Subject: Training glove for weak hands

We make home therapy aids for a large rehabilitation brand. It wants a powered glove set for people whose hand is weak after a stroke. The weak left hand wears the powered glove, a second glove on the healthy right hand leads it, and a small unit stands on the table. We expect 30,000 sets a year.

The first size is a medium hand. From the knuckle outward, the finger segments are 42, 25 and 21 mm (index, ring), 46, 27 and 22 (middle), 35, 19 and 20 (little), and 32 and 25 (thumb). Fingers are 18 mm across, the little finger 15 and the thumb 20.

Each finger must go from straight to a fist: 80° at the knuckle, 95° and 70° beyond it, and 50° and 70° for the thumb. A limp hand should close within 5 s and open within 3 s. Each digit must also close with 0.1 kg at its tip. No joint may ever be driven with more than 0.25 N m. The palm stays bare, so that the patient feels a ball or a cup. He puts the glove on with his healthy hand alone. The therapist can leave out any finger. Without power, the hand must come free.

The weak hand carries 200 g at most, and the set weighs 650 g at most. The table unit fits in 85 x 140 x 55 mm without its leads. One charge gives two hours of exercise, and a USB-C phone charger refills it within 10 h. Expect two half-hour sessions a day for a year, under IEC 60601-1-11 for home use.

Our customer reopens the price every January, so we aim for 36 euros ex works. Our contract maker sews, thermoforms, die-cuts, moulds plastics and rubber, blow-moulds polyethylene and assembles boards. Its suppliers machine, stamp, cast, extrude and print, and stock motors, valves, textiles and cells.

# The design

## What a finger asks of its drive

The heaviest case is a straight middle finger with 0.1 kg at its tip: 0.98 N x 95 mm = 0.093 N m at the knuckle. The little finger asks 0.073 N m and the thumb 0.056. The ceiling is 0.25 N m, so the drive has to live between 0.1 and 0.25.

A fist turns a finger through 80 + 95 + 70 = 245°. One hour a day at about 6 s a cycle makes some 210,000 fists a year.

## Closing a hand without crossing its palm

| Drive | At the brief's limits | Result |
|---|---|---|
| Tendons | Closing tendons run along the palm side of fingers and hand | Palm no longer bare |
| Geared motors and links on the hand | Five motors of 30 to 40 g take 150 to 200 g before any frame; the hinges must line up with 14 joints | Too heavy, fits few hands |
| Air bellows along the back | Only cloth, tubes and light plastic parts on the hand; the pump stands on the table | Chosen |

A bellows lengthens under pressure while the cloth below it holds back, so the finger curls. Vacuum shortens it and straightens the finger. The wearer's own joints are the pivots and bearings, so there is no reducer.

The folds measure 17 mm over the crests and 11.8 at the roots, which gives a working area of about 160 mm². At 100 kPa that is 16 N. The cloth's middle lies 10.5 mm under the bellows' axis.

| Knuckle | Needs, N m | Has at 100 kPa, N m |
|---|---|---|
| Middle | 0.093 | 16 N x 10.5 mm = 0.17 |
| Little (chain sits 30° round the finger) | 0.073 | 0.17 x cos 30° = 0.15 |
| Thumb | 0.056 | 0.17 |

The same chain loads the outer joints, whose levers to the tip are shorter.

## A chain that stays straight

On the index finger the bellows' axis runs 20.5 mm from the joints, so a fist asks 4.28 rad x 20.5 mm = 88 mm of stroke. Its 36 folds share that, and the straight ones open from 2.5 to about 4.9 mm.

One free bellows of 36 folds would bow sideways. Six folds between two holders stay straight to about 110 kPa, by estimate. Twelve would bow at roughly a quarter of that. Brackets therefore stand 15.5 or 20.5 mm apart, with four or six folds between them. A curved bellows covers the fingertip. Three kinds of bellows and one kind of bracket between them serve all five digits.

Blow moulding suits such a shape, but our maker blows only polyethylene, which is far too stiff for folds that open this far. I injection-mould them in a soft TPE of about 8 MPa, round a core. The wall is 0.6 mm. The 10.6 bore must stretch over the 15.8 core crests as it comes off, which is 49%.

## Holding 19 N on cloth

At the pump's 120 kPa stall, 160 mm² gives 19 N. It acts on the chain's two ends, 9.5 mm above the cloth, and tries to tip them. The inlet bracket has a forked toe and the tip cap a forked heel, each sewn through four eyes. Their stitches lie on average 11.8 mm from the tipping edge: 19.2 x 9.5 / 11.8 = 15 N. Brackets in between have a bellows on each side, so the thrusts cancel along the cloth, and two eyes hold the bracket down.

## One pump, five hand valves

Five electric valves would let the box choose fingers. They would also need five drivers and either five hoses or wiring on the hand. Five small hand valves on the back of the hand do the therapist's job, and serve the price.

A plain tap would lock the air into a closed finger. Each valve plug therefore has a groove, 1.1 mm wide and 0.5 deep, which lies over the finger's port when the valve is shut and leads down the stem to the room. Half turned, the port meets both bore and groove, so no position locks the finger. A single lug lets the plug in only one way round. The valve body still fits its tubes end for end, and would then empty the whole air line when shut; the final test shuts each valve in turn to catch that.

A bought diaphragm pump gives 5 l/min and works from -55 to +120 kPa. Its stall is the pressure limit, so there is no relief valve for pressure. Its vacuum would pull too hard on a clenched fist, so a bought vacuum valve in the manifold's top lets room air in from 10 kPa. Two three-way solenoid valves swap pressure and vacuum. A third valve is open whenever it has no power, and joins the glove to the room.

A limp fist takes the air system from 84 to 162 ml at an estimated 80 kPa: 162 x 1.8 - 84 = 208 ml of free air. At an average of 3 l/min that is 4.2 s.

One 4 x 7.5 mm hose runs to a manifold on the wrist, and 3 x 5 mm tubes run on to the valves. The manifold's base is sewn through band and cuff, so the wrist takes a pull on the hose. At the box, the hose has a quarter-turn plug.

## Following the healthy hand

All digits share one air line, so five sensors would tell the box more than it can use. One flex sensor on the middle finger of a bought knit glove is enough. A sewn loop takes the pull of its 3 mm cable, which ends in a 3.5 mm jack.

## A box 75 mm wide

Pump and 18650 cell lie side by side, with the two solenoid valves stacked between them. One clamp holds them down. The board hangs under the lid, so keys, lamps and display need no second board. The cell holds 3.7 V x 3.5 Ah = 13 Wh. At 5.6 W that lasts 2.3 h.

## Pieces and how they are made

| Family | Material | Process and what it asks |
|---|---|---|
| Tub, lid, clamp, air socket | ABS | Injection moulding; draft, slides for the ports |
| Brackets, inlet brackets, tip caps | PA6 | Injection moulding; barb ridges low enough to strip |
| Bellows | TPE | Injection moulding; bore must stretch off the core |
| Valve bodies, manifold and base | PC | Injection moulding; core pins meet the main core |
| Valve plugs, hose plug | POM | Injection moulding |
| Valve seals | NBR | Compression moulding |
| Cuff, strips, backs, bands, four pockets | Fabric (faced neoprene, stretch laminate, tapes) | Die cutting, then sewing |
| Thumb pocket | Fabric | Drawn hot over a last |
| Panel, cell pad | PC film, foam | Die cutting |
| Pump sleeve | EPDM | Cut from extruded tube |
| Main board | FR4 | Board assembly |

Pump, solenoid valves, vacuum valve, cell, switch, connectors, tubes, hose, O-rings, screws and feet are bought.

## Order of assembly and service

1. Sew strips, backs, bindings and straps to the cuff while it lies flat.
2. Push each chain together in a channel jig, leak-test it, and sew it on with the manifold, into which the vacuum valve is glued first. Then close the pockets.
3. Fit valves and tubes.
4. Lay the joined air line into the tub beside the battery, and screw down the clamp.
5. Stand the lid on the tub's rear rim, plug in leads and sensor tube, and close it with four screws from below.

For a new cell, the same four screws open the box, and the clamp's two screws free the old one, once the soft suction tube above it is bent aside. The battery has a three-pole plug and the switch a larger one, so neither fits elsewhere. Pump and valves share one two-pole type and can be swapped by mistake; the final test has to catch that.

## Check against the brief

| Target | Verdict |
|---|---|
| Medium hand | To be tested; finger pockets are about 20 mm wide inside, at the finger's axis, for fingers of 18. The little finger's is as wide for 15, and must be cut narrower if it twists |
| Full fist | To be tested; of 16 N about 11 are left after the folds' own stiffness, and the cloth asks 7. Stiffer cloth would stop it short |
| Close in 5 s, open in 3 s | To be tested; estimates 4.2 and 2 s, the second without the vacuum valve, which may slow the end of the opening |
| 0.1 kg at each tip | To be tested; ample when straight, but in a fist 4 N x 10.5 mm = 0.042 N m meets 0.98 N x 40 mm = 0.039. At 100 kPa the thumb would fall short, as its 47 mm ask 0.046; the box goes up to 110 kPa for it: 5.6 N x 10.5 mm = 0.059 |
| At most 0.25 N m | Met in closing: 19.2 N x 10.5 mm = 0.20 at stall. To be tested in opening, if a full fist stays clenched: the pump's whole vacuum and the stretched folds would pull with 14 N, 20.5 mm from the joint, and the stretched cloth with 7 N, 10 mm from it, about 0.35 together. The vacuum valve opens at 10 kPa, for the thicker thumb's sake: (1.6 + 5) N x 21.8 mm + 7 N x 11.3 mm = 0.22. At the pump's full 5 l/min it may let 15 kPa build up: (2.4 + 5) N x 21.8 mm + 7 N x 11.3 mm = 0.24 |
| Bare palm | Met; the flaps cross only the heel of the hand, and the finger pockets begin 21 mm or more beyond the knuckles, the thumb's 9.5 mm. The fingers themselves feel through 1.5 mm of cloth |
| Put on with one hand | To be tested; flaps and strap close with hook tape |
| Leave out any finger | Met: five hand valves |
| Free without power | Vented, but to be tested: a finger whose hand valve is open empties through the box's third valve, and one whose hand valve is shut through the groove in its plug |
| 200 g on the hand, 650 g in all | To be tested; estimates 170 and 550 g |
| Unit 85 x 140 x 55 mm | Met: 75 x 123 x 47, over switch and feet |
| Two hours | To be tested; 2.3 h if a new cell gives its whole charge, but the 3.3 V regulator may stop before that. The charge left at its cut-off has to be worked out; if it is too much, a regulator that also steps up must replace it |
| USB-C charge in 10 h | To be tested; 3.5 Ah / 0.5 A = 7 h, plus the taper at the end |
| A year's use | To be tested; the folds strain by about 40%, and their life is unknown. Chains and pump must run through 210,000 fists before release |
| IEC 60601-1-11 | To be tested; the set runs on 3.7 V, but drips into the box, heat and cold, knocks, use on a phone charger and single faults, such as a vacuum valve that sticks shut, have yet to be worked through |
| 36 euros | Not costed; one pump, hand valves, shared brackets and bellows, and a bought mirror glove serve it. A priced parts list for 30,000 sets a year has to show the sum |

Three more weak spots stay open. Long bellows may bow between 110 kPa and the 120 kPa stall; closer brackets or a pump with a lower stall must end that. A hand that resists with 0.05 N m a joint needs about 105 kPa and more than 7 s; a stronger pump would shorten it. The healthy hand leads all digits with open valves together, and can't pick one by itself; that would take electric valves and more sensors. We have to ask the brand whether it needs either.

Next:

1. Cut the power on a closed finger, once with its hand valve open and once with it shut. Release waits for this.
2. Measure the torque on a clenched fist while the vacuum valve takes the pump's full flow, and time the opening. Release waits for this too.
3. Lift the weight with the thumb at 110 kPa and see that the long bellows stay straight, since that is just where they may start to bow. If they do, their brackets must move closer together, and release waits until they stay straight.

design.py (build123d, millimetres) builds the pieces and their assembly, and ends with product, the parts list, where each made piece names the folder of its shop programs. Its other words: bodies: what moves as one, the first standing still; joins: how the copies of a body hold; joints: a tree, each at 0 in the pose drawn; stops: copies that meet at the end of a range; springs: their two ends; cables: drawn only; order: each copy with the way it comes from, and how far; show: about six seconds of the product at work; stands: false if it is held, hung or bolted down; mounted: what a wall, door or bench holds; slings: cloth or cord fast to two bodies; yearly: how many are made in a year; spec: the ratings, loads, sizes and flows of such a product; drives: what moves each axis; tools: tool points with their payload. Part 1 of 3:

FILE: design.py
"""Pneumatic hand rehabilitation set: a powered left glove, a wired mirror glove and the pump box."""

import functools
import math

from build123d import *


# ---------------------------------------------------------------- sizes: pump box
BOX_W, BOX_H, BOX_R = 75, 47, 9
BOX_D = 120
WALL, TUB_DRAFT, FLOOR_R, RIB, RIB_DRAFT = 2, 2, 1, 1.4, 0.5
FOOT_D, FOOT_H, FOOT_AT = 10, 1.5, (24, 37)
TUB_TOP, FLOOR_Z = BOX_H - WALL, FOOT_H + WALL
PANEL_T, PANEL_INSET = 1, 2.5
LID_T, LIP_T, LIP_H, LIP_PLAY = 2, 1.2, 2.5, 0.3
LID_UNDER = BOX_H - PANEL_T - LID_T
PILLAR_AT, PILLAR_TOP, PILLAR_D, PILLAR_BORE = (27, 50), 33, 9.2, 6.4
BOSS_D, PILOT_D, SCREW_HOLE, PILOT_DEEP = 6, 2.4, 3.2, 9.5  # for ST2.9 screws
SMALL_BOSS_D, SMALL_PILOT_D, SMALL_HOLE = 4.6, 1.8, 2.4  # for ST2.2 screws
VENT, VENT_PITCH, VENT_COUNT, VENT_AT = (14, 2), 4.5, 3, (-14, -37)  # the valves breathe here
BOARD_T, BOARD_Z, BOARD_W, BOARD_Y = 1.6, 39, 46, (-57, 55.5)
BOARD_SCREWS = [(x, y) for x in (-19, 19) for y in (-36, 36)]
USB_X, USB_SHELL, USB_OPENING = -8, (8.94, 3.2, 9.2), (9.8, 4.2)  # USB Type-C receptacle
USB_Z, USB_Y = BOARD_Z - USB_SHELL[1] / 2, -59.5
JACK_X, JACK_Z, JACK_Y, JACK_NOSE, JACK_HOLE = 7, 34, -55.6, 4, 7.4  # 3.5 mm jack, IEC 60603-11
JACK_PINS, JACK_SLOT = [(-0.9, 1.2), (1.1, 3.6), (1.1, 9.1)], (2, 1)  # of the CUI SJ1-3533NG, from the axis of its nose
AIR_Z, AIR_HOLE = 11, 7.4
SOCKET_Y = -BOX_D / 2 + WALL + (TUB_TOP - AIR_Z) * math.tan(math.radians(TUB_DRAFT))
KEYS_AT = {"mode": (-10, 31), "start": (10, 31), "minus": (-10, 17), "plus": (10, 17)}
DISPLAY, DISPLAY_Y = (30, 14, 5.2), -8
LEVEL_LAMPS = [(7 * k, 6) for k in range(-2, 3)]  # five levels
CHARGE_LAMP, LAMP_WINDOW = (0, -21), (4, 2.4)
FLANGE, COLLAR, CROSS_Y, CROSS_D = (20, 1.8, 14), (12.8, 3.6), 11, 6  # the air socket
GATE_ROOM = 1  # beside the socket's flange, for the vestige of its gate; the collar centres the socket
SENSOR_AT = (9.6, 43.5)
SENSOR_LOOP = (-19, -37, 17)  # where the sensor's tube turns back, to cross in front of the valves
HEADERS_Y, HEADERS_X = 51, {"vent": -18.5, "pump": -11.5, "outlet": -4.5, "inlet": 2.5, "battery": 10.5}  # JST PH, 2 mm pitch
ROCKER_AT, ROCKER_RIM, ROCKER_CUT, ROCKER_DEEP = (2, 11), (15, 10.5, 1.5), (13.5, 8.5), 10.5  # the power switch in the rear wall
ROCKER_TILT, ROCKER_TABS, ROCKER_TAB = 11, (0, 5), (0.8, 2.8, 6)
PH_PITCH, PH_HIGH, PH_PLUG_OUT = 2, 6, 2
XH_PITCH, XH_LONG, XH_SIDES, XH_HIGH, XH_PLUG_OUT, XH_WALL = 2.5, 7.4, (-3.4, 2.35), 7, 2.8, 0.85
SWITCH_HEADER_AT = (19.5, 50.5)
SWITCH_PINS = [(SWITCH_HEADER_AT[0], SWITCH_HEADER_AT[1] + side * XH_PITCH / 2) for side in (-1, 1)]

# pump, solenoid valves and battery
MOTOR_D, MOTOR_L, PUMP_W, PUMP_R, CRANKCASE_L, DIAPHRAGM_T, HEAD_L = 24.4, 31, 26, 7, 14, 1, 9
PUMP_L, CUP_D, CUPS_AT, PORT_BORE = CRANKCASE_L + DIAPHRAGM_T + HEAD_L, 11, (5.8, 5.8), 2
SOLENOID, SOLENOID_Y, SOLENOID_HEAD = (13, 20, 15), -19, (11, 12)
SOLENOID_Z = (AIR_Z, AIR_Z + SOLENOID[2])
VENT_VALVE, VENT_VALVE_AT = (10, 16, 11), (-28.2, -30, FLOOR_Z + 5.5)
PUMP_X, PUMP_Y, PUMP_Z = -19.8, 12, sum(SOLENOID_Z) / 2
SLEEVE_BORE, SLEEVE_T, SLEEVE_L, SLEEVE_Y, PUMP_RIBS_Y = 23.6, 2, 27, 14, (21, 35)
CELL_D, CELL_L, CELL_X, CELL_Y, CELL_Z, CELL_RIBS_Y = 18.8, 68, 22.5, -24, 13.5, (-10, 28)  # 18650 cell
CRADLE_TOP, SIDE_PLAY, END_PLAY, SLEEVE_SQUEEZE = 11, 0.3, 0.6, 0.6
CLAMP_Z, CLAMP_SCREWS = SOLENOID_Z[1] + SOLENOID[2] / 2 + SIDE_PLAY, [(3.5, 33), (23, -30)]
PAD, PAD_SQUEEZE = (5, 46, 3), 1  # foam between cell and clamp
PAD_AT = (CELL_X, sum(CELL_RIBS_Y) / 2, CELL_Z + CELL_D / 2 - PAD_SQUEEZE)

# ---------------------------------------------------------------- sizes: air line
TUBE_D, TUBE_BORE, HOSE_D, HOSE_BORE = 5, 3, 7.5, 4
SILICONE_BORE = 2.5  # thick-walled, for the tight bends in the box
BARB, HOSE_BARB = (3.5, 3.9, 5, 1.4), (4.8, 5.3, 7, 2.2)  # shank, ridge, length, bore
SPIGOT_D, SPIGOT_L, SOCKET_BORE, SOCKET_DEEP, SOCKET_D = 6.7, 11.5, 6.9, 8.5, 10
O_RING, GROOVE_W, GROOVE_AT = (4.5, 1.5), 2, 8.9  # squeezed 20%
BAYONET, BAYONET_T, BAYONET_PLAY = (9.6, 3), 1.8, 0.3  # two lugs turn a quarter behind the tub's wall
DETENT, NOTCH_W = (1, 0.2), 1.2  # a ridge on each lug, wide and high, drops into a notch of the wall
LUG_ROOM = 2.5  # deep, in the socket's mouth: the lugs stay clear of its floor as their ridges ride over the drafted wall
SPRING_RING, GRIP_GAP = (6.5, 2), 1.75  # under the grip: squeezed 12%, and 22% as the ridges ride over the wall
GRIP_D, GRIP_CORE, GRIP_RING, GRIP_PITCH, GRIP_RINGS = 10.5, 7.4, 1.6, 2.8, 4
GRIP_L = GRIP_PITCH * (GRIP_RINGS - 1) + GRIP_RING
MANIFOLD, MANIFOLD_R, MANIFOLD_AT, PORT_Z, PORT_PITCH = (52, 22, 12), 7, (7, -105), 6.5, 19
WRIST_PORT_X, SEWING_FLANGE, MANIFOLD_EYES = 15, (28, 4), (5, 10)
MANIFOLD_FIELD = (3.5, 0.3)  # the sunk field in its top: inset, depth
VACUUM_VALVE = (6, 5, 9, 1.2)  # a bought cartridge in that field: its diameter and depth, its flange's diameter and height
BARREL_D, BARREL_BORE, BARREL_Z, CROWN_H = 9.5, 6, (-6.5, -2.7, 3.5), 2.5  # its foot, floor and rim
STEM_D, STEM_PLAY, STEM_SLIT, STEM_GROOVE, SNAP = 3.6, 0.2, 1.1, 0.5, (4.5, 1.4)
SEAL_D, SEAL_BORE, SEAL_L, SEAL_PORT = BARREL_BORE + 0.05, 3.1, 4.6, 2  # free; it is a light press in the barrel, and the stem squeezes it by 19%
SEAL_SEAT = 2.8  # the barrel has no draft over this length, round the ports
SEAL_KEYS = (7.2, 1.4)  # over its two ribs, and their width
HANDLE, HANDLE_R = (14, 2.6, 6), 2.4
HANDLE_HUB, LUG_W = 6, 2
VALVE_LEAN = {"thumb": -45}  # this handle leans toward the back of the hand; the little finger's stands out at its edge

# ---------------------------------------------------------------- sizes: bellows and brackets
# At 100 kPa a chain pushes with 16 N on the straight finger. A fist opens every fold from 2.5 to 4.9, which strains it by 40%; 11 N are then left, and the cloth asks 7.
# Pressure drives each neck into its groove; vacuum and the stretched folds pull on it with about 7 N, and its squeeze holds some 50. Six folds between two brackets stay straight up to 110 kPa.
CREST_D, FOLD, TIP_FOLDS = 17, 2.5, 6
BELLOWS_FOLDS = {"Short bellows": 4, "Long bellows": 6}
BELLOWS_BORE, SKIN = 10.6, 0.6  # the bore stretches by 49% as it is stripped off its core
ROOT_D, FOLD_R, TIP_FOLD_R = BELLOWS_BORE + 2 * SKIN, FOLD / 4, 0.55
NECK_D, NECK_L, LEAD_IN = 13.08, 1.85, 0.3  # the thick neck at each end of a bellows, beyond its last root
BRACKET_W, BRACKET_H, BRACKET_L, BRACKET_R, AXIS_H = 17, 18, 6, 7.5, 9.5
LAND = 5.5  # from the last root of a bellows to the first of the next
BRACKET_WALL, BRACKET_WEB = 1.4, 1
SHANK_D, RIDGE_D, NOSE_D, SHANK_BORE, SEAT_D = 11, 11.4, 10.2, 8.6, 13  # a bracket's barb, and the groove round it, which squeezes the neck by 17%
RIDGE_AT, NOSE_L, NECK_GROOVE = 0.4, 1.6, (BRACKET_L - BRACKET_WEB) / 2  # from the bracket's face
INLET_BARB, LINK_GAP = (3.6, 3.8), 5.2  # shank and bead; from an inlet bracket to its valve
THREAD_HOLE, WEB_EYE, FORK_EYE_X = 1.2, (5.5, 1.9), 5.5
TOE_L, TOE_EYES, HEEL_L, HEEL_EYES, FORK_GAP, FORK_SIDE = 8.5, (7.6, 10), 6.5, (-2.6, -5), 8, 4
CAP_L, CAP_R, CAP_EDGE, CAP_WALL = 8, 6, 2.4, 1.2
CAP_BORE, CAP_POCKET = 6.2, 4.5  # depths
TIP_L, TIP_BEND, NAIL_R = 18, 30, 8
NAIL_BEND, LITTLE_NAIL_BEND = 45, 25
TIP_R = TIP_L / math.radians(TIP_BEND)

# ---------------------------------------------------------------- sizes: cloth of the powered glove
CLOTH, POCKET_T, BINDING_T, BINDING_GAP = 2, 1.5, 1, 0.2
FINGER_R, LITTLE_R, THUMB_R, FINGER_PLAY = 8.9, 7.5, 10.2, 0.1  # the wearer's fingers
POCKET_FLAT, POCKET_R, POCKET_BEND = 3, 7, 85
DOME_R, DOME_AT, DOME_FLARE = 13, 41, 2  # the thumb's pocket: radius of its end, how far along its centre lies, and the lean of its sides
DOME_RISE = 5  # its rim laps over the edge of the thumb's back, and rises so many degrees toward the end
THREAD_D, STITCH_PITCH, BINDING_W = 0.8, 3, 8
NEEDLE_THREAD_D, NEEDLE_INSET = 0.5, 2
STRIP_W, BACK_W, BACK_TIP_R, FLARE_L = 21, 25.8, 9, 6
PATCH, PATCH_R, PATCH_AT = (28, 13), 3, (103, -107.5, -25)  # hook tape between the flaps
LEFT_AT, LEFT_TURN, LEFT_LEAN = (182, 87, 245), 25, 22
# rolls of the cuff: a point of the middle line, heading away from the back of the hand, angle, inside radius
RING_ROLL, LITTLE_ROLL, THUMB_ROLL = ((19, 0), 0, 6, 8), ((54, 0), -12, 50, 8), ((-65, 0), 205, 78, 10)
HEEL_AT, HEEL_SLOPE, HEEL_R = (0, -60, 46), 7, (12, 8, 13.3)
# digits: rolls under it, knuckle on the flat cuff, spread, phalanges, brackets along it, the two seams of its knuckle strip, mouth of its pocket
DIGITS = {
    "index": ([], (-11.5, -5), 8, (42, 25, 21), (-45, -24.5, -4, 16.5, 37, 57.5), (-19, 29), 21.5),
    "middle": ([], (12, 0), 13, (46, 27, 22), (-48.5, -28, -7.5, 13, 28.5, 49, 64.5), (-12, 36), 28.5),
    "ring": ([RING_ROLL], (39, -3), 13, (42, 25, 21), (-45, -24.5, -4, 16.5, 37, 57.5), (-19, 29), 21.5),
    "little": ([RING_ROLL, LITTLE_ROLL], (65.5, -27), 17, (35, 19, 20), (-43.5, -28, -7.5, 8, 23.5, 44), (-16.5, 13), 21),
    "thumb": ([THUMB_ROLL], (-68, -47), -42, (32, 25), (-25, -4.5, 11, 26.5), (-9.5, 16), 9.5),
}
LITTLE_SLIP = 30  # the little finger's strip sits this far round the finger, toward the edge of the hand; the others lie square over their joints
FINGER_AXES, THUMB_AXES = [("MCP", 80), ("PIP", 95), ("DIP", 70)], [("MCP", 50), ("IP", 70)]  # ranges
PISTON_AREA, RATED_KPA, STALL_KPA, CYCLE_S = 160, 110, 120, 6.4  # mm2 that the air pushes on in a bellows; seconds for a fist and back
LET_IN = {("index", -1): (0, -5), ("little", 1): (0, -10.5), ("thumb", -1): (5, -1), ("thumb", 1): (0, 1)}  # the cuff's edge leaves these strips so far beside and along them
WEB_EDGE = [(-47, -29, 12), (-31, -25, 12)]
ULNAR_EDGE = [(77, -41, 8), (98, -39, 14), (108, -70, 60), (116, -94, 60), (132, -122, 60)]
ULNAR_FLAP = [(137, -131, 2), (118, -130, 40), (97, -125, 40), (73, -108, 8)]
WRIST_EDGE = [(56, -120, 20), (-8, -121, 40), (-42, -131, 14)]
RADIAL_FLAP = [(-49, -153, 20), (-60, -167, 6), (-106, -147, 6)]
RADIAL_EDGE = [(-102, -137), (-97, -124, 60), (-85, -90, 60), (-83, -68, 10)]
BAND_OUTLINE = [(89, -112, 1), (81, -141, 1), (59, -121, 20), *WRIST_EDGE[1:], RADIAL_FLAP[0], (-57, -163, 4),
                (-77, -154, 4), (-63, -122, 40), (-36, -97, 60), (0, -88, 60), (48, -88, 40), (72, -93, 20)]
TAB_OUTLINE = [(81, -107, 1), (97, -120, 30), (120, -126, 60), (149, -128, 11), (146, -153, 11), (95, -149, 40), (81, -143, 15), (72.5, -133, 1)]
TAB_ROLL = ((134, -140), -10, 22, 30)
STRAP_HOOK = [(82, -118, 2), (97, -128, 20), (126, -133, 3), (123, -149, 3), (95, -147, 20), (78, -137, 4)]  # under the tab

# ---------------------------------------------------------------- sizes: mirror glove
RIGHT_AT, RIGHT_LEAN, KNIT = (-108, 72, 235), 15, 1.2
# rows of the hand: middle, half width, half thickness, slant
MIRROR_ROWS = [((-27, -90), 32, 21, -32), ((-17, -81), 35, 20, -26), ((-6, -63), 43, 19, -13),
               ((-2, -37), 45, 17, -1), ((-4, -10), 45, 14, 1), ((-4, 4), 43, 11, 3), ((-4, 13), 38, 6, 4)]
WELT_END, WELT_TILT, WELT_RIBS, WELT_RIB_H = ((-39, -106), 29, 22, -35), 24, 32, 0.8  # the ribbed cuff
# digits: places along it, each with its radius
MIRROR_FINGERS = [[((-36, -14), 11.5), ((-51, 41), 10)], [((-19, -10), 12), ((-25, 62), 11)],
                  [((3, -10), 12.2), ((1, 73), 11)], [((24, -10), 12.4), ((44, 59), 10.5)]]
MIRROR_THUMB = [((16, -72), 17.5), ((89, -23), 10.5)]
FIST_Y, FIST = 0, 100
FLEX_AT, FLEX_SLEEVE, FLEX_BOOT = ((2, 16, -13), (2, 70, -12.2)), (11, 2.4), (8, 10, 4)  # a flex sensor on the back of the middle finger
CORD_LOOP = (8, 0.8, 18)  # wide, thick, over its tails
CORD_LOOP_AT, CORD_LOOP_WAY, CORD_LOOP_LEAN = (-39, -36, -14.4), (-1, 0, 0.45), -4
CORD_D = 3


# ---------------------------------------------------------------- helpers
def sin(a):
    return math.sin(math.radians(a))


def cos(a):
    return math.cos(math.radians(a))


def tan(a):
    return math.tan(math.radians(a))


def spot(place, *point):
    return (place * Pos(*point)).position


def way(place, *direction):
    return spot(place, *direction) - place.position


def corners(x, y):
    return [(i * x, j * y) for i in (-1, 1) for j in (-1, 1)]


def turned(profile):
    """A solid about Z through (radius, z), closed along the axis."""
    with BuildPart() as part:
        with BuildSketch(Plane.XZ) as section:
            Polygon(*profile, (0, profile[-1][1]), (0, profile[0][1]), align=None)
        revolve(section.sketch, axis=Axis.Z)
    return part.part


def rod(d, z0, z1):
    return turned([(d / 2, z0), (d / 2, z1)])


def block(x, y, z, taper=0, r=0):
    """A block between two x, two y and two z, that narrows from the first z to the second."""
    with BuildPart() as part:
        with BuildSketch(Plane.XY.offset(z[0])) as plan:
            with Locations((sum(x) / 2, sum(y) / 2)):
                RectangleRounded(x[1] - x[0], y[1] - y[0], r) if r else Rectangle(x[1] - x[0], y[1] - y[0])
        extrude(plan.sketch, amount=z[1] - z[0], taper=taper)
    return part.part


def barb(sizes, root=1):
    """A hose barb along Z that stands on z = 0 and reaches root into what carries it."""
    shank, ridge, length, _ = sizes
    return turned([(shank / 2, -root), (shank / 2, length / 2), (ridge / 2, length / 2), (ridge / 2, length / 2 + 0.4), (shank / 2, length)])


def heading(at, direction):
    return Plane(origin=at, z_dir=direction).location


def hose(run, d=TUBE_D, bore=TUBE_BORE, seat=BARB[2]):
    """A tube that is straight over the barb at each end, and takes each corner of its run in as wide an arc as there is room for."""
    run = [Vector(p) for p in run]
    legs = [b - a for a, b in zip(run, run[1:])]
    room = [leg.length - seat if k in (0, len(legs) - 1) else leg.length / 2 - 0.25 for k, leg in enumerate(legs)]
    with BuildPart() as part:
        with BuildLine() as path:
            at = run[0]
            for k, corner in enumerate(run[1:-1]):
                reach, into, out = min(room[k:k + 2]), legs[k].normalized(), legs[k + 1].normalized()
                Line(at, corner - into * reach)
                at = corner + out * reach
                TangentArc(corner - into * reach, at, tangent=into)
            Line(at, run[-1])
        with BuildSketch(Plane(origin=run[0], z_dir=legs[0])) as ring:
            Circle(d / 2)
            Circle(bore / 2, mode=Mode.SUBTRACT)
        sweep(ring.sketch, path.wire())
    return part.part


def silicone_tube(run):
    """A thick-walled tube of the box, its ends widened as they sit on their barbs."""
    tube = hose(run, bore=SILICONE_BORE)
    ends = [heading(a, Vector(b) - Vector(a)) * rod(TUBE_BORE, 0, BARB[2] - 0.1) for a, b in (run[:2], run[:-3:-1])]
    with BuildPart() as part:
        add(tube)
        add(ends, mode=Mode.SUBTRACT)
    return part.part


def limb(a, ra, b, rb, ball=True):
    """A tapered finger from a to b with a round end at b, and at a too if ball."""
    length = (Vector(b) - Vector(a)).length
    slope = math.degrees(math.asin((ra - rb) / length))
    with BuildPart() as part:
        with BuildSketch(Plane.XZ) as section:
            with BuildLine():
                low, high = (ra * cos(slope), ra * sin(slope)), (rb * cos(slope), length + rb * sin(slope))
                RadiusArc((0, -ra), low, -ra) if ball else Line((0, low[1]), low)
                Line(low, high)
                RadiusArc(high, (0, length + rb), -rb)
                Line((0, length + rb), (0, -ra if ball else low[1]))
            make_face()
        revolve(section.sketch, axis=Axis.Z)
    return heading(a, Vector(b) - Vector(a)) * part.part


def oval(place, a, b, full=2.6):
    """A full ellipse in the XZ plane of a place."""
    bulge = lambda v: math.copysign(abs(v) ** (2 / full), v)
    return Wire([Edge.make_spline([spot(place, a * bulge(cos(t)), 0, b * bulge(sin(t))) for t in range(285, 645, 30)], periodic=True)])


def ribbed(place, a, b):
    """An oval with the ribs of a knitted welt."""
    rims = [oval(place, a + high, b + high) for high in (0.2, 0.2 + WELT_RIB_H)]
    points = [rims[k % 2].position_at(k / (2 * WELT_RIBS)) for k in range(2 * WELT_RIBS)]
    return Wire([Edge.make_spline(points, periodic=True, parameters=range(len(points) + 1))])


# ---------------------------------------------------------------- cloth: a flat blank that rolls round the hand
def allowance(roll, thick):
    return math.radians(roll[2]) * (roll[3] + thick / 2)


def roll_frame(roll, thick):
    """Where a roll begins on the flat: X runs into it, Y along it."""
    return Pos(*roll[0]) * Rot(0, 0, roll[1]) * Pos(-allowance(roll, thick) / 2, 0)


def rolled(rolls, thick=CLOTH, share=1):
    """Where the flat beyond a chain of rolls comes to lie; the last is rolled through a share of its angle."""
    place = Location()
    for roll in rolls:
        part, frame, r = share if roll is rolls[-1] else 1, roll_frame(roll, thick), roll[3] + thick
        place = place * frame * Pos(0, 0, r) * Rot(0, -roll[2] * part, 0) * Pos(-allowance(roll, thick) * part, 0, -r) * frame.inverse()
    return place


def passed(point, roll, thick=CLOTH):
    """The share of a roll that lies before a point of the flat."""
    return min(max(spot(roll_frame(roll, thick).inverse(), *point[:2]).X / allowance(roll, thick), 0), 1)


def worn(point, chains, thick=CLOTH):
    """Where a point of a flat blank comes to lie."""
    reached = [roll for chain in chains for roll in chain if passed(point, roll, thick)]
    return spot(rolled(reached, thick, passed(point, reached[-1], thick)), *point) if reached else Vector(point)


def laid_over(outline, thick, *chains):
    """The pattern of a layer on the outside of the cuff, from its outline there: it needs more cloth in each roll."""
    def moved(x, y, *radius):
        more = [(math.radians(roll[2]) * (CLOTH + thick) / 2 * passed((x, y), roll), roll[1]) for chain in chains for roll in chain]
        return x + sum(m * cos(a) for m, a in more), y + sum(m * sin(a) for m, a in more), *radius
    return [moved(*p) for p in outline], thick, *[[(moved(*at), towards, angle, r + CLOTH) for at, towards, angle, r in chain] for chain in chains]


def roll_onto(rolls, target, radius):
    """The roll that brings the cloth beyond a chain of rolls into the XY plane of a target."""
    seen = rolled(rolls).inverse() * target
    normal, r = way(seen, 0, 0, 1), radius + CLOTH
    angle, away = math.degrees(math.acos(normal.Z)), Vector(-normal.X, -normal.Y).normalized()
    begins = (normal.dot(seen.position) + r - r * normal.Z) / normal.dot(away)
    middle = away * (begins + math.radians(angle) * (radius + CLOTH / 2) / 2)
    return (middle.X, middle.Y), math.degrees(math.atan2(away.Y, away.X)), angle, radius


def blank(outline):
    """The flat face inside corners (x, y) or (x, y, radius)."""
    with BuildSketch() as flat:
        Polygon(*[p[:2] for p in outline], align=None)
        for x, y, *radius in outline:
            if radius:
                fillet(flat.vertices().sort_by_distance((x, y, 0))[0], radius[0])
    return flat.face()


def cloth(outline, thick, *chains):
    """The blank as it is worn: flats and rolls, chain by chain outward from the flat between them."""
    flat, solids = blank(outline), []
    side = lambda roll, x: Plane(roll_frame(roll, thick) * Pos(x, 0) * Rot(0, 90, 0))
    slab = lambda face: [Solid.extrude(f, (0, 0, thick)) for f in face.faces()]
    middle = flat
    for chain in chains:
        middle = split(middle, side(chain[0], 0), Keep.BOTTOM, mode=Mode.PRIVATE)
        for k, roll in enumerate(chain):
            wide, frame, sections = allowance(roll, thick), roll_frame(roll, thick), []
            steps = max(4, min(round(wide), 28))
            for j in range(steps + 1):
                ruling = Edge.make_line(spot(frame, wide * j / steps, -400), spot(frame, wide * j / steps, 400))
                ends = sorted((Vector(v) for e in ShapeList(flat.intersect(ruling)).edges() for v in e.vertices()), key=lambda v: v.dot(way(frame, 0, 1)))
                a, b, up = ends[0], ends[-1], Vector(0, 0, thick)
                sections.append(rolled(chain[:k + 1], thick, j / steps) * Wire.make_polygon([a, b, b + up, a + up]))
            solids.append(Solid.make_loft(sections))
            beyond = split(flat, side(roll, wide), Keep.TOP, mode=Mode.PRIVATE)
            if k + 1 < len(chain):
                beyond = split(beyond, side(chain[k + 1], 0), Keep.BOTTOM, mode=Mode.PRIVATE)
            solids += [rolled(chain[:k + 1], thick) * s for s in slab(beyond)]
    with BuildPart() as part:
        first, *rest = slab(middle) + solids
        add(first.fuse(*rest, glue=True, tol=1e-4) if rest else first, clean=False)
    return part.part


# ---------------------------------------------------------------- places on the powered glove
# On the cuff, X runs toward the little finger, Y toward the fingertips and Z into the hand.
LEFT = Pos(*LEFT_AT) * Rot(0, 0, -LEFT_TURN) * Rot(90 + LEFT_LEAN, 0, 0)
HEEL = Pos(*HEEL_AT) * Rot(HEEL_SLOPE, 0, 0) * Rot(0, 180, 0)
ULNAR_ROLLS = [RING_ROLL, LITTLE_ROLL, roll_onto([RING_ROLL, LITTLE_ROLL], HEEL, HEEL_R[0])]
RADIAL_ROLLS = [THUMB_ROLL, roll_onto([THUMB_ROLL], HEEL * Pos(0, 0, 2 * CLOTH), HEEL_R[1])]
BAND_ROLLS = [RING_ROLL, LITTLE_ROLL, roll_onto([RING_ROLL, LITTLE_ROLL], HEEL * Pos(0, 0, -CLOTH), HEEL_R[2])]  # its end laps over the tab
UPRIGHT, OUTWARD = Rot(-90, 0, 0), Rot(0, 180, 0)
MANIFOLD_PLACE = Pos(*MANIFOLD_AT, -CLOTH) * OUTWARD
VACUUM_VALVE_PLACE = Pos(0, 0, MANIFOLD[2] - MANIFOLD_FIELD[1])  # on the manifold
MANIFOLD_PORTS = {
    **{name: heading((k * PORT_PITCH, MANIFOLD[1] / 2, PORT_Z), (0, 1, 0)) for k, name in ((1, "index"), (0, "middle"), (-1, "ring"))},
    "little": heading((-MANIFOLD[0] / 2, 0, PORT_Z), (-1, 0, 0)),
    "thumb": heading((WRIST_PORT_X, -MANIFOLD[1] / 2, PORT_Z), (0, -1, 0)),
    "hose": heading((-WRIST_PORT_X, -MANIFOLD[1] / 2, PORT_Z), (0, -1, 0)),
}
RIGHT = Pos(*RIGHT_AT) * Rot(90 + RIGHT_LEAN, 0, 0)


def on_flat(name):
    return Pos(*DIGITS[name][1]) * Rot(0, 0, -DIGITS[name][2])


def digit(name):
    """A digit's place on the cuff: the origin lies on the cloth over its knuckle."""
    return rolled(DIGITS[name][0]) * on_flat(name)


def finger_r(name):
    return {"little": LITTLE_R, "thumb": THUMB_R}.get(name, FINGER_R)


def finger_z(name):
    """The wearer's finger has its axis so far under the outer face of the cloth."""
    return CLOTH + FINGER_PLAY + finger_r(name)


def pocket_z(name):
    return finger_z(name) + finger_r(name) + POCKET_T


def joints_along(name):
    lengths = DIGITS[name][3]
    return [sum(lengths[:k]) for k in range(len(lengths))]


def before_knuckle(name):
    """The last bracket on the back of the hand."""
    return max(s for s in DIGITS[name][4] if s < 0)


def seams(name):
    return DIGITS[name][5]


def mouth(name):
    return DIGITS[name][6]


def seam_ends(name):
    return [tuple(spot(on_flat(name), x, seams(name)[0]))[:2] for x in (-STRIP_W / 2, STRIP_W / 2)]


def cuff_corner(name, side):
    """Where the cuff's edge leaves a strip, on the thumb's side (-1) or the little finger's (1)."""
    beside, along = LET_IN[name, side]
    return tuple(spot(on_flat(name), side * (STRIP_W / 2 + beside), along))[:2]


def tip_start(name):
    return DIGITS[name][4][-1] + BRACKET_L / 2


def nail_bend(name):
    return LITTLE_NAIL_BEND if name == "little" else NAIL_BEND


def tip_rolls(name, start):
    """The two rolls that carry a finger's back over the nail; the tip cap sits between them."""
    first = (None, 90, TIP_BEND, TIP_R - AXIS_H - CLOTH)
    second = (None, 90, nail_bend(name), NAIL_R)
    a, b = allowance(first, CLOTH), allowance(second, CLOTH)
    return [((0, start + a / 2), *first[1:]), ((0, start + a + CAP_L + b / 2), *second[1:])]


def nail_line(name):
    """Corners (along, deep) of the inner face of a finger's back, from where it begins to bend to the pocket's front."""
    r, ease = TIP_R - AXIS_H - CLOTH, NAIL_R * tan(nail_bend(name) / 2)
    lead = r * tan(TIP_BEND / 2)
    second = (lead + (lead + CAP_L + ease) * cos(TIP_BEND), CLOTH + (lead + CAP_L + ease) * sin(TIP_BEND))
    return [(lead, CLOTH), second, (second[0] + (pocket_z(name) - second[1]) / tan(TIP_BEND + nail_bend(name)), pocket_z(name))]


def cap_place(name):
    return digit(name) * Pos(0, tip_start(name), TIP_R - AXIS_H) * Rot(TIP_BEND, 0, 0) * Pos(0, 0, AXIS_H - TIP_R) * UPRIGHT


def valve_place(name):
    return digit(name) * Pos(0, DIGITS[name][4][0] - BRACKET_L / 2 - LINK_GAP - BARREL_D / 2, -AXIS_H) * OUTWARD * Rot(0, VALVE_LEAN.get(name, 0), 0)


# ---------------------------------------------------------------- patterns of the cloth: outline, thickness, chains of rolls
def cuff_pattern():
    fingers = [cuff_corner("index", -1), *[p for name in ("index", "middle", "ring", "little") for p in seam_ends(name)], cuff_corner("little", 1)]
    thumb = [cuff_corner("thumb", -1), *seam_ends("thumb"), cuff_corner("thumb", 1)]
    return [*fingers, *ULNAR_EDGE, *ULNAR_FLAP, *WRIST_EDGE, *RADIAL_FLAP, *RADIAL_EDGE, *thumb, *WEB_EDGE][::-1], CLOTH, ULNAR_ROLLS, RADIAL_ROLLS


def strip_pattern(name):
    start, end = seams(name)
    wide, at = dome_r(CLOTH, POCKET_T) if name == "thumb" else BACK_W / 2, mouth(name) - start
    flare = [(STRIP_W / 2, end - start)] if name == "little" else [(STRIP_W / 2, at - FLARE_L, 5), (wide, at, 5), (wide, end - start)]
    half = [(STRIP_W / 2, 0), *flare]
    return [*half, *[(-x, *rest) for x, *rest in half[::-1]]], CLOTH


def eased(points):
    """A run of corners, each rounded as far as its neighbours leave room."""
    legs = [Vector(b) - Vector(a) for a, b in zip(points, points[1:])]
    radii = [min(0.45 * min(a.length, b.length) / tan(a.get_angle(b) / 2), 60) for a, b in zip(legs, legs[1:])]
    return [points[0], *[(*p, r) for p, r in zip(points[1:], radii)], points[-1]]


def dome_r(z, inset=0):
    """Half the width of the thumb's pocket, at z under the outer face of the cloth."""
    return (DOME_R - inset) / cos(DOME_FLARE) + (pocket_z("thumb") - DOME_R - z) * tan(DOME_FLARE)


def over_nail(y):
    """At y along the thumb: how deep the inner face of its back lies, and how far that is along the flat blank."""
    r, past = TIP_R - AXIS_H - CLOTH, y - tip_start("thumb")
    bent = math.asin(min(max(past / r, 0), sin(TIP_BEND)))
    flat = (past - r * math.sin(bent)) / math.cos(bent)
    return CLOTH + r * (1 - math.cos(bent)) + flat * math.sin(bent), tip_start("thumb") - seams("thumb")[1] + (r + CLOTH / 2) * bent + flat


def round_dome(angle, depth, inset):
    """A point so far round the end of the thumb's pocket; depth gives its z from its y."""
    z = CLOTH
    for _ in range(4):
        r = dome_r(z, inset)
        z = depth(DOME_AT + r * sin(angle))
    return r * cos(angle), DOME_AT + r * sin(angle), z


def thumb_back_pattern():
    """It runs on straight under the tip cap, and its round end is sewn inside the pocket's."""
    rolls, half = tip_rolls("thumb", tip_start("thumb") - seams("thumb")[1])[:1], dome_r(CLOTH, POCKET_T)
    rim, shoulder = [round_dome(a, lambda y: over_nail(y)[0], POCKET_T) for a in range(15, 166, 30)], rolls[0][0][1]
    return eased([(half, 0), (half, shoulder), *[(x, over_nail(y)[1]) for x, y, _ in rim], (-half, shoulder), (-half, 0)]), CLOTH, rolls


def back_pattern(name):
    if name == "thumb":
        return thumb_back_pattern()
    seam = seams(name)[1]
    rolls, (_, second, tip) = tip_rolls(name, tip_start(name) - seam), nail_line(name)
    last = rolls[1][0][1] + allowance(rolls[1], CLOTH) / 2 - NAIL_R * tan(nail_bend(name) / 2) + math.dist(second, tip)
    flare = [(STRIP_W / 2, 0), (BACK_W / 2, mouth(name) - seam, 5)] if name == "little" else [(BACK_W / 2, 0)]
    half = [*flare, (BACK_W / 2, rolls[0][0][1], 60), (BACK_W / 2 - 0.9, last + 0.4, BACK_TIP_R)]
    return [*half, *[(-x, *rest) for x, *rest in half[::-1]]], CLOTH, rolls


def pocket_pattern(name):
    (first, second, _), slope = nail_line(name), tan(TIP_BEND + nail_bend(name))
    start, outer = tip_start(name) - mouth(name), POCKET_R + POCKET_T
    wide = math.radians(POCKET_BEND) * (POCKET_R + POCKET_T / 2)
    side_z = pocket_z(name) - outer + POCKET_R * cos(POCKET_BEND)
    across = lambda z: POCKET_FLAT + wide + (side_z - z) / sin(POCKET_BEND)
    along = lambda z: start + second[0] + (z - second[1]) / slope
    # the seam runs straight up the side, and rounds off over the roll
    front = along(side_z + POCKET_R * (1 - cos(POCKET_BEND)))
    half = [(across(CLOTH), 0), (across(CLOTH), start + first[0], TIP_R - AXIS_H - CLOTH), (across(second[1]), start + second[0], NAIL_R),
            (across(side_z + (front - along(side_z)) * slope), front, 13)]
    rolls = [[((side * (POCKET_FLAT + wide / 2), 0), 90 - 90 * side, POCKET_BEND, POCKET_R)] for side in (1, -1)]
    return [*half, *[(-x, *rest) for x, *rest in half[::-1]]], POCKET_T, *rolls


def band_pattern():
    return laid_over(BAND_OUTLINE[::-1], CLOTH, BAND_ROLLS, RADIAL_ROLLS)


def binding_pattern(edge, rolls):
    """A tape inside a run of the cuff's edge."""
    ways = [(Vector(b[:2]) - Vector(a[:2])).normalized() for a, b in zip(edge, edge[1:])]
    mitres = [(a + b).cross(Vector(0, 0, BINDING_W / (1 + a.dot(b)))) for a, b in zip([ways[0], *ways], [*ways, ways[-1]])]
    outer = [edge[0][:2], *edge[1:-1], edge[-1][:2]]
    inner = [(x + m.X, y + m.Y, *[r / 2 for r in radius]) for (x, y, *radius), m in zip(outer, mitres)]
    return laid_over([*inner, *outer[::-1]], BINDING_T, rolls)


def ulnar_binding_pattern():
    return binding_pattern([cuff_corner("little", 1), *ULNAR_EDGE], ULNAR_ROLLS[-1:])


def radial_binding_pattern():
    beside_bracket = spot(on_flat("thumb"), -BRACKET_W / 2 - BINDING_GAP, before_knuckle("thumb"))
    return binding_pattern([*RADIAL_EDGE, tuple(beside_bracket)[:2]], RADIAL_ROLLS[-1:])


def tab_pattern():
    return TAB_OUTLINE[::-1], CLOTH, [TAB_ROLL]


# Seams are butted, glued and flatlocked as in a wetsuit, and bear some 100 N over a strip's width; so the blanks have no allowance.
def make_cuff():
    return cloth(*cuff_pattern())


def make_long_knuckle_strip():
    return cloth(*strip_pattern("index"))


def make_short_knuckle_strip():
    return cloth(*strip_pattern("little"))


def make_thumb_knuckle_strip():
    return cloth(*strip_pattern("thumb"))


def make_finger_back():
    return cloth(*back_pattern("index"))


def make_little_finger_back():
    return cloth(*back_pattern("little"))


def make_thumb_back():
    return cloth(*back_pattern("thumb"))


def make_finger_pocket():
    return cloth(*pocket_pattern("index"))


def make_little_finger_pocket():
    return cloth(*pocket_pattern("little"))


def thumb_last(inset, past=0):
    """The outside or inside of the thumb's pocket, with its rim on z = 0 and its mouth at y = 0."""
    r, centre, length, under = DOME_R - inset, pocket_z("thumb") - DOME_R, DOME_AT - mouth("thumb"), -CLOTH - past
    side = (r * cos(DOME_FLARE), centre + r * sin(DOME_FLARE))
    with BuildPart() as dome:
        with BuildSketch(Plane.XZ.offset(-length)) as section:
            with BuildLine():
                Polyline((0, centre + r), (0, under), (dome_r(under, inset), under), side)
                RadiusArc(side, (0, centre + r), -r)
            make_face()
        revolve(section.sketch, axis=Axis((0, length, 0), (0, 0, 1)), revolution_arc=180)
        extrude(dome.faces().filter_by(Plane.XZ), amount=length + DOME_R, dir=(0, -1, 0))
    with BuildPart() as part:
        add(dome.part, rotation=(-DOME_RISE, 0, 0))
        split(bisect_by=Plane.XY.offset(-past))
        split(bisect_by=Plane.XZ.offset(past), keep=Keep.BOTTOM)
    return part.part


def make_thumb_pocket():
    """Fuller than a finger's: the laminate is drawn hot over a round last."""
    outside, inside = thumb_last(0), thumb_last(POCKET_T)
    with BuildPart() as part:
        add(outside)
        add(inside, mode=Mode.SUBTRACT)
    return part.part


def make_wrist_band():
    """It is sewn to the cuff only at the back, and goes right round the wrist: the tab on one end hooks onto the other, wherever it is drawn to."""
    return cloth(*band_pattern())


def make_strap_tab():
    return cloth(*tab_pattern())


def make_strap_hook():
    return cloth(STRAP_HOOK[::-1], CLOTH)


def make_ulnar_binding():
    return cloth(*ulnar_binding_pattern())


def make_radial_binding():
    return cloth(*radial_binding_pattern())


def make_hook_patch():
    with BuildPart() as part:
        with BuildSketch():
            RectangleRounded(*PATCH, PATCH_R)
        extrude(amount=CLOTH)
    return part.part


# ---------------------------------------------------------------- bellows, brackets, valves, manifold
def flank(r, out):
    """Arc, line and arc (radius, along) from a root up to a crest, on the face that lies so far out from the middle of the wall."""
    low, high = (ROOT_D - SKIN) / 2 + r, (CREST_D - SKIN) / 2 - r
    arc = lambda x, z, size, *angles: [(x + size * cos(a), z + size * sin(a)) for a in angles]
    root, crest = arc(low, -r, r - out, 180, 135, 90), arc(high, r, r + out, -90, -45, 0)
    return [root, [root[-1], crest[0]], crest]


def revolved(runs):
    with BuildPart() as part:
        with BuildSketch(Plane.XZ) as section:
            with BuildLine():
                for run in runs:
                    ThreePointArc(*run) if len(run) == 3 else Line(*run)
                Polyline(runs[-1][-1], (0, runs[-1][-1][1]), (0, runs[0][0][1]), runs[0][0])
            make_face()
        revolve(section.sketch, axis=Axis.Z)
    return part.part


def folds(count, out, past=0):
    """The outside or inside of a straight bellows, whose first root lies at z = 0."""
    rise = [[(r, z + FOLD_R) for r, z in run] for run in flank(FOLD_R, out)]
    fall, root = [[(r, FOLD - z) for r, z in run[::-1]] for run in rise[::-1]], rise[0][0][0]
    runs = [[(r, z + k * FOLD) for r, z in run] for k in range(count) for run in rise + fall]
    return revolved([[(root, -NECK_L - past), (root, 0)], *runs, [(root, count * FOLD), (root, count * FOLD + NECK_L)]])


def along_tip(share):
    """The place of a flank of the tip bellows, which is moulded to the curve of the fingertip; the first and the last lie along the faces of bracket and cap."""
    face = (BRACKET_L - LAND) / 2
    return Pos(0, -TIP_R, face) * Rot(TIP_BEND * share, 0, 0) * Pos(0, TIP_R, (FOLD_R - face) * (1 - 2 * share))


TIP_END = along_tip(1) * Pos(0, 0, FOLD_R)


def tip_folds(out, past=0):
    """The outside or inside of the tip bellows: flat flanks that fan out, with a wedge in each crest and root."""
    runs = flank(TIP_FOLD_R, out)
    rise, (root, crest) = revolved(runs), (Wire.make_circle(r) for r in (runs[0][0][0], runs[-1][-1][0]))
    places = [along_tip(k / (2 * TIP_FOLDS - 1)) for k in range(2 * TIP_FOLDS)]
    rings = [Pos(0, 0, -NECK_L - past), *[place * Pos(0, 0, z) for place in places for z in (-TIP_FOLD_R, TIP_FOLD_R)], TIP_END * Pos(0, 0, NECK_L)]
    first, *wedges = [Solid.make_loft([at * (crest if k % 2 else root) for at in rings[2 * k:2 * k + 2]], ruled=True) for k in range(len(places) + 1)]
    return first.fuse(*wedges, *[place * Rot(180 * (k % 2), 0, 0) * rise for k, place in enumerate(places)], glue=True, tol=1e-4)


def bellows(outside, inside, end):
    """Folds between two thick necks; end is the place of the last root."""
    neck = turned([(NECK_D / 2 - LEAD_IN, -NECK_L), (NECK_D / 2, LEAD_IN - NECK_L), (NECK_D / 2, FOLD_R)])
    with BuildPart() as part:
        add(outside)
        with Locations(Location(), end * Rot(180, 0, 0)):
            add(neck)
        add(inside, mode=Mode.SUBTRACT)
    return part.part


def straight_bellows(count):
    return bellows(folds(count, SKIN / 2), folds(count, -SKIN / 2), Pos(0, 0, count * FOLD))


def make_short_bellows():
    return straight_bellows(BELLOWS_FOLDS["Short bellows"])


def make_long_bellows():
    return straight_bellows(BELLOWS_FOLDS["Long bellows"])


def make_tip_bellows():
    return bellows(tip_folds(SKIN / 2), tip_folds(-SKIN / 2), TIP_END)


def arch():
    """Section of a bracket: flat on the cloth, round above."""
    with BuildSketch() as section:
        with Locations((0, BRACKET_H / 2)):
            Rectangle(BRACKET_W, BRACKET_H)
        fillet(section.vertices().group_by(Axis.Y)[-1], BRACKET_R)
        fillet(section.vertices().group_by(Axis.Y)[0], 0.5)
    return section.sketch


def between_legs():
    """What is cored out under a bracket's ring."""
    with BuildSketch() as section:
        Rectangle(BRACKET_W - 2 * BRACKET_WALL, 2 * AXIS_H)
        with Locations((0, AXIS_H)):
            Circle(SEAT_D / 2 + BRACKET_WALL, mode=Mode.SUBTRACT)
        fillet(section.vertices().group_by(Axis.Y)[-1], 0.6)
    return section.sketch


def on_face(z, toward):
    """The place of a barb on the face of a bracket or cap."""
    return Pos(0, AXIS_H, z) * Rot(90 - 90 * toward, 0, 0)


def bellows_barb():
    """It stands on z = 0. Its nose leads the neck into the groove, and its ridge then lies behind the neck, in the first fold; the ridge strips out of its mould."""
    return turned([(SHANK_D / 2, 0), (RIDGE_D / 2, RIDGE_AT), (RIDGE_D / 2, RIDGE_AT + 0.2), (NOSE_D / 2, NOSE_L)])


def neck_groove():
    """The groove round a barb, below z = 0. It squeezes the neck all round, and has room for it to lengthen."""
    inner, outer, root = SHANK_D / 2, SEAT_D / 2, RIDGE_D / 2
    with BuildPart() as part:
        with BuildSketch(Plane.XZ) as section:
            Polygon((inner, 0), (inner, RIDGE_AT - NECK_GROOVE), (root, -NECK_GROOVE), (outer, -NECK_GROOVE), (outer, -LEAD_IN), (outer + LEAD_IN, 0), align=None)
        revolve(section.sketch, axis=Axis.Z)
    return part.part


def barb_bore(deep):
    return post(SHANK_BORE, NOSE_L, -deep)


def eyes(along, past=1):
    """Pairs of holes for the needle, square to the cloth."""
    return [heading((side * FORK_EYE_X, 0, z), (0, 1, 0)) * rod(THREAD_HOLE, -past, 2 * BRACKET_WALL) for side in (1, -1) for z in along]


def make_bracket():
    """A bellows is pushed onto the barb on each face. The web under its ring has two eyes, by which it is sewn on like a shank button."""
    outer, pocket, nipple, hollows = arch(), between_legs(), bellows_barb(), [neck_groove(), barb_bore(BRACKET_L / 2)]
    with BuildPart() as part:
        extrude(outer, amount=BRACKET_L / 2)
        extrude(Pos(0, 0, BRACKET_WALL / 2) * pocket, amount=BRACKET_L, mode=Mode.SUBTRACT)
        with Locations(on_face(BRACKET_L / 2, 1)):
            add(nipple)
            add(hollows, mode=Mode.SUBTRACT)
        mirror(about=Plane.XY)
        with Locations(*[(side * WEB_EYE[0], WEB_EYE[1]) for side in (1, -1)]):
            Hole(THREAD_HOLE / 2)
    return part.part


INLET_FLOOR = BARB[2] - BRACKET_L / 2


def inlet_recess():
    """What opens toward the wrist: the well round the small barb for the link tube, and the pocket between the legs."""
    (shank, bead), face, step, pocket = INLET_BARB, -BRACKET_L / 2, BRACKET_WEB / 2 - BRACKET_WALL, between_legs()
    well = turned([(SEAT_D / 2 + 0.5, face), (SEAT_D / 2, step), (SHANK_BORE / 2, step), (SHANK_BORE / 2 - 0.1, INLET_FLOOR)])
    nipple = turned([(TUBE_BORE / 2 - 0.1, face), (bead / 2, face + 1.2), (shank / 2, face + 2), (shank / 2, INLET_FLOOR - 0.5), (bead / 2 + 0.05, INLET_FLOOR)])
    above_cloth = block((-BRACKET_W, BRACKET_W), (0, BRACKET_H), (face, -face))
    with BuildPart() as part:
        extrude(Pos(0, 0, face) * pocket, amount=BRACKET_L - BRACKET_WALL, taper=1)
        add(above_cloth, mode=Mode.INTERSECT)
        with Locations((0, AXIS_H)):
            add(well)
            add(nipple, mode=Mode.SUBTRACT)
    return part.part


def make_inlet_bracket():
    """The first of a chain takes its air and its whole thrust; a forked toe, sewn down beside the bellows, keeps it from tipping."""
    outer, recess, holes, face = arch(), inlet_recess(), eyes(TOE_EYES), BRACKET_L / 2
    nipple, hollows = bellows_barb(), [neck_groove(), barb_bore(face - INLET_FLOOR - BRACKET_WALL), rod(BARB[3], -BRACKET_L, NOSE_L)]
    outside, inside = ((-BRACKET_W / 2 + inset, BRACKET_W / 2 - inset) for inset in (0, BRACKET_WALL))
    toe, trough = block(outside, (0, 2 * FORK_SIDE), (face, face + TOE_L), 0.6, 0.5), block(inside, (BRACKET_WALL, BRACKET_H), (face, face + TOE_L), -0.6, 0.8)
    fork = block((-FORK_GAP / 2, FORK_GAP / 2), (-1, FORK_SIDE), (face, face + TOE_L), -0.6)
    with BuildPart() as part:
        add(toe)
        add([trough, fork, *holes], mode=Mode.SUBTRACT)
        with BuildSketch(Plane.YZ):
            Polygon((FORK_SIDE, face), (BRACKET_H, face), (BRACKET_H, face + TOE_L), (FORK_SIDE / 2, face + TOE_L), align=None)
        extrude(amount=BRACKET_W, both=True, mode=Mode.SUBTRACT)
        extrude(outer, amount=face, both=True)
        add(recess, mode=Mode.SUBTRACT)
        with Locations(on_face(face, 1)):
            add(nipple)
            add(hollows, mode=Mode.SUBTRACT)
    return part.part


def cap_pocket():
    """The cap is cored out from its sole, up to the ring round its barb."""
    x = BRACKET_W / 2 - CAP_WALL
    return UPRIGHT * block((-x, x), (CAP_WALL - CAP_L, -CAP_WALL), (0, CAP_POCKET), 1, 0.6) - Pos(0, AXIS_H) * rod(SEAT_D + 2 * CAP_WALL, 0, CAP_L)


def make_tip_cap():
    """Its blind barb shuts the chain. It takes the whole thrust, and a forked heel, sewn down beside the bellows, keeps it from tipping."""
    outside, pocket, holes = block((-BRACKET_W / 2, BRACKET_W / 2), (-1, BRACKET_H), (0, CAP_L), 0.6), cap_pocket(), eyes(HEEL_EYES)
    nipple, hollows = bellows_barb(), [neck_groove(), barb_bore(CAP_BORE)]
    r, side = TIP_R - AXIS_H, BRACKET_W / 2 - 0.1
    with BuildPart() as heel:
        for x, high in (((FORK_GAP / 2, side), 0), ((side - CAP_WALL, side), FORK_SIDE - CAP_WALL)):
            with BuildSketch(Plane.YZ.offset(x[0])):
                Polygon((-1, -HEEL_L), (-1, 0), (0, 0), (0, 0.3), (CAP_WALL + high, 0.3), (CAP_WALL / 2, -HEEL_L), align=None)
                with Locations((-r, 0)):  # the heel follows the curve of the cloth
                    Circle(r, mode=Mode.SUBTRACT)
            extrude(amount=x[1] - x[0])
        mirror(about=Plane.YZ)
    with BuildPart() as part:
        add(outside)
        fillet([e for e in part.faces().sort_by(Axis.Y)[-1].edges() if abs(e.center().X) > 1], CAP_R)
        fillet([e for e in part.faces().sort_by(Axis.Z)[-1].edges() if e.center().Y > 1], CAP_EDGE)
        split(bisect_by=Plane.XZ, keep=Keep.BOTTOM)
        add(heel.part)
        add([pocket, *holes], mode=Mode.SUBTRACT)
        with Locations(on_face(0, -1)):
            add(nipple)
            add(hollows, mode=Mode.SUBTRACT)
    return part.part


def seal_keys(*z):
    return block((-SEAL_KEYS[0] / 2, SEAL_KEYS[0] / 2), (-SEAL_KEYS[1] / 2, SEAL_KEYS[1] / 2), z, 0, 0.4)

def barrel_bore():
    """With two grooves for the ribs of the seal."""
    (low, floor, high), r, guide = BARREL_Z, BARREL_BORE / 2, (STEM_D + STEM_PLAY) / 2
    bore = turned([(guide, low), (guide + 0.03, floor - 0.5), (guide + 0.3, floor), (r - 0.02, floor), (r, -SEAL_SEAT / 2), (r, SEAL_SEAT / 2),
                   (r + 0.03, high - 0.5), (r + 0.4, high), (r + 0.43, high + CROWN_H)])
    return bore + seal_keys(floor, high + CROWN_H)


def quarter_turn(wide, z0, z1):
    """What a lug of this width sweeps between the -X and the +Y axis."""
    return block((-BARREL_D, wide / 2), (-wide / 2, BARREL_D), (z0, z1))


def make_valve_body():
    (low, floor, high), r, foot = BARREL_Z, BARREL_D / 2, STEM_D / 2 + 1.3
    barrel = turned([(foot, low), (foot + 0.1, floor - 1.4), (r - 0.1, floor - 1.4), (r, 0), (r - 0.1, high + CROWN_H)])
    bore, nipple, sweep_of_lug = barrel_bore(), barb(BARB), quarter_turn(LUG_W, high, high + CROWN_H)
    with BuildPart() as part:
        add(barrel)
        with Locations(*[heading((0, side * r, 0), (0, side, 0)) for side in (1, -1)]):
            add(nipple)
        add(bore, mode=Mode.SUBTRACT)
        add(sweep_of_lug, mode=Mode.SUBTRACT)  # the crown leaves the lug a quarter turn, and lets the plug in only one way round
        Cylinder(BARB[3] / 2, 30, rotation=(90, 0, 0), mode=Mode.SUBTRACT)
    return part.part


def make_valve_plug():
    (low, floor, high), (bead, nose), r = BARREL_Z, SNAP, STEM_D / 2
    catch, hub = low - STEM_PLAY, high + CROWN_H + STEM_PLAY
    stem = turned([(r, catch), (r, hub), (HANDLE_HUB / 2, hub), (HANDLE_HUB / 2, hub + 2)])
    ramp = turned([(r - 0.2, catch - nose), (bead / 2 + 0.2, catch)])
    lug = block((-LUG_W / 2 + 0.02, LUG_W / 2 - 0.02), (0, BARREL_D / 2), (high + STEM_PLAY / 2, hub + 1))
    slit = block((-bead, bead), (-STEM_SLIT / 2, STEM_SLIT / 2), (catch - nose, floor))
    # When the valve is shut, this groove leads from the finger's port to the slit, and so to the room
    groove = block((r - STEM_GROOVE, bead), (-STEM_SLIT / 2, STEM_SLIT / 2), (floor - 1, 0))
    with BuildPart() as part:
        with BuildSketch(Plane.XY.offset(catch)):  # the split nose snaps through the barrel's foot, and catches by 0.35
            SlotOverall(bead, STEM_D, rotation=90)
        extrude(amount=-nose)
        add(ramp, mode=Mode.INTERSECT)
        with BuildSketch(Plane.YZ):
            with Locations((0, hub + HANDLE[2] / 2)):
                RectangleRounded(HANDLE[0], HANDLE[2], HANDLE_R)
        extrude(amount=HANDLE[1] / 2, both=True)
        add([stem, lug])
        Cylinder(BARB[3] / 2, 10, rotation=(90, 0, 0), mode=Mode.SUBTRACT)
        add([slit, groove], mode=Mode.SUBTRACT)
    return part.part


def seal_core():
    """Its mouth leads the stem in."""
    r, top = SEAL_BORE / 2, SEAL_L / 2
    return turned([(r, -top), (r, top - 0.3), (r + 0.3, top)])


def make_valve_seal():
    """A rubber sleeve whose two ribs key it to the barrel; the greased round stem turns in it. It is drawn free. Squeezed, it grows to 5.3 long,
    stands on the barrel's floor with its ports in line with the passage, fills 76% of its room and ends 1 under the plug's lug."""
    core, keys = seal_core(), seal_keys(-SEAL_L / 2, SEAL_L / 2)
    with BuildPart() as part:
        Cylinder(SEAL_D / 2, SEAL_L)
        chamfer(part.edges().filter_by(GeomType.CIRCLE).sort_by(Axis.Z)[0], 0.3)
        add(keys)
        add(core, mode=Mode.SUBTRACT)
        Cylinder(SEAL_PORT / 2, 10, rotation=(90, 0, 0), mode=Mode.SUBTRACT)
    return part.part


def manifold_plan(inset):
    return (-MANIFOLD[0] / 2 + inset, MANIFOLD[0] / 2 - inset), (-MANIFOLD[1] / 2 + inset, MANIFOLD[1] / 2 - inset)


def port_barb(name):
    return HOSE_BARB if name == "hose" else BARB


def manifold_room():
    return block(*manifold_plan(WALL), (WALL, MANIFOLD[2] - WALL), 1, MANIFOLD_R - WALL)


def make_manifold():
    halves = [block(*manifold_plan(0), (PORT_Z, z), 1, MANIFOLD_R) for z in (WALL, MANIFOLD[2])]
    room, (inset, deep) = manifold_room(), MANIFOLD_FIELD
    field = block(*manifold_plan(inset), (MANIFOLD[2], MANIFOLD[2] - deep), 0, MANIFOLD_R - inset)
    barbs = [place * barb(port_barb(name)) for name, place in MANIFOLD_PORTS.items()]
    bores = [place * rod(port_barb(name)[3], -3, 10) for name, place in MANIFOLD_PORTS.items()]
    bores.append(VACUUM_VALVE_PLACE * post(VACUUM_VALVE[0] + 0.1, 1, -3))
    with BuildPart() as part:
        add(halves)
        fillet(part.edges().group_by(Axis.Z)[-1], 1.8)
        add(barbs)
        add([room, field] + bores, mode=Mode.SUBTRACT)
    return part.part


def make_vacuum_valve():
    """Shut against pressure; it lets room air in when the vacuum passes 10 kPa. The slot keeps its mouth open under a sleeve."""
    wide, deep, flange, high = VACUUM_VALVE
    body = turned([(wide / 2, -deep), (wide / 2, 0), (flange / 2, 0), (flange / 2, high)])
    bore, slot = rod(PORT_BORE, -1, high + 1), block((-flange, flange), (-0.7, 0.7), (high / 2, high + 1))
    with BuildPart() as part:
        add(body)
        add([bore, slot], mode=Mode.SUBTRACT)
    return part.part


def make_manifold_base():
    """Its flanges are sewn through band and cuff, so that the wrist takes a pull on the hose."""
    plate = block(*manifold_plan(0.05), (0, WALL), 0, MANIFOLD_R)
    lip, inside = (block(*manifold_plan(WALL + inset), (WALL, WALL + 1.2), 0, MANIFOLD_R - WALL - inset) for inset in (0.2, 1.4))
    wide, out = SEWING_FLANGE
    with BuildPart() as part:
        add(plate)
        with BuildSketch():
            RectangleRounded(wide, MANIFOLD[1] + 2 * out, 2)
            with Locations(*[at for x in MANIFOLD_EYES for at in corners(x, (MANIFOLD[1] + out) / 2)]):
                Circle(THREAD_HOLE / 2, mode=Mode.SUBTRACT)
        extrude(amount=WALL)
        add(lip)
        add(inside, mode=Mode.SUBTRACT)
    return part.part


def branch_tube(name, leads=(9, 9), corners_between=()):
    """From a finger valve to the manifold; leads: how far it runs on from each before it turns."""
    valve, port = valve_place(name) * Pos(0, -BARREL_D / 2), MANIFOLD_PLACE * MANIFOLD_PORTS[name]
    return hose([valve.position, spot(valve, 0, -leads[0], 0), *corners_between, spot(port, 0, 0, leads[1]), port.position])


def make_link_tube():
    """From a finger valve into the well of its inlet bracket."""
    return hose([(0, 0, -BRACKET_L / 2 - LINK_GAP), (0, 0, INLET_FLOOR)])


def make_index_tube():
    return branch_tube("index")


def make_middle_tube():
    return branch_tube("middle", (9.4, 9))


def make_ring_tube():
    return branch_tube("ring")


def make_little_finger_tube():
    return branch_tube("little", (11, 15))


def make_thumb_tube():
    return branch_tube("thumb", (26, 17), [(-28, -134, -4)])


HOSE_PLUG = Pos(0, SOCKET_Y - WALL - GRIP_GAP, AIR_Z) * Rot(90, 0, 0)
HOSE_RUN = [(0, -92, AIR_Z), (10, -126, 4), (46, -186, 4), (150, -211, 4), (370, -214, 4), (430, -30, 4), (428, 225, 4), (335, 218, 75), (268, 182, 117)]
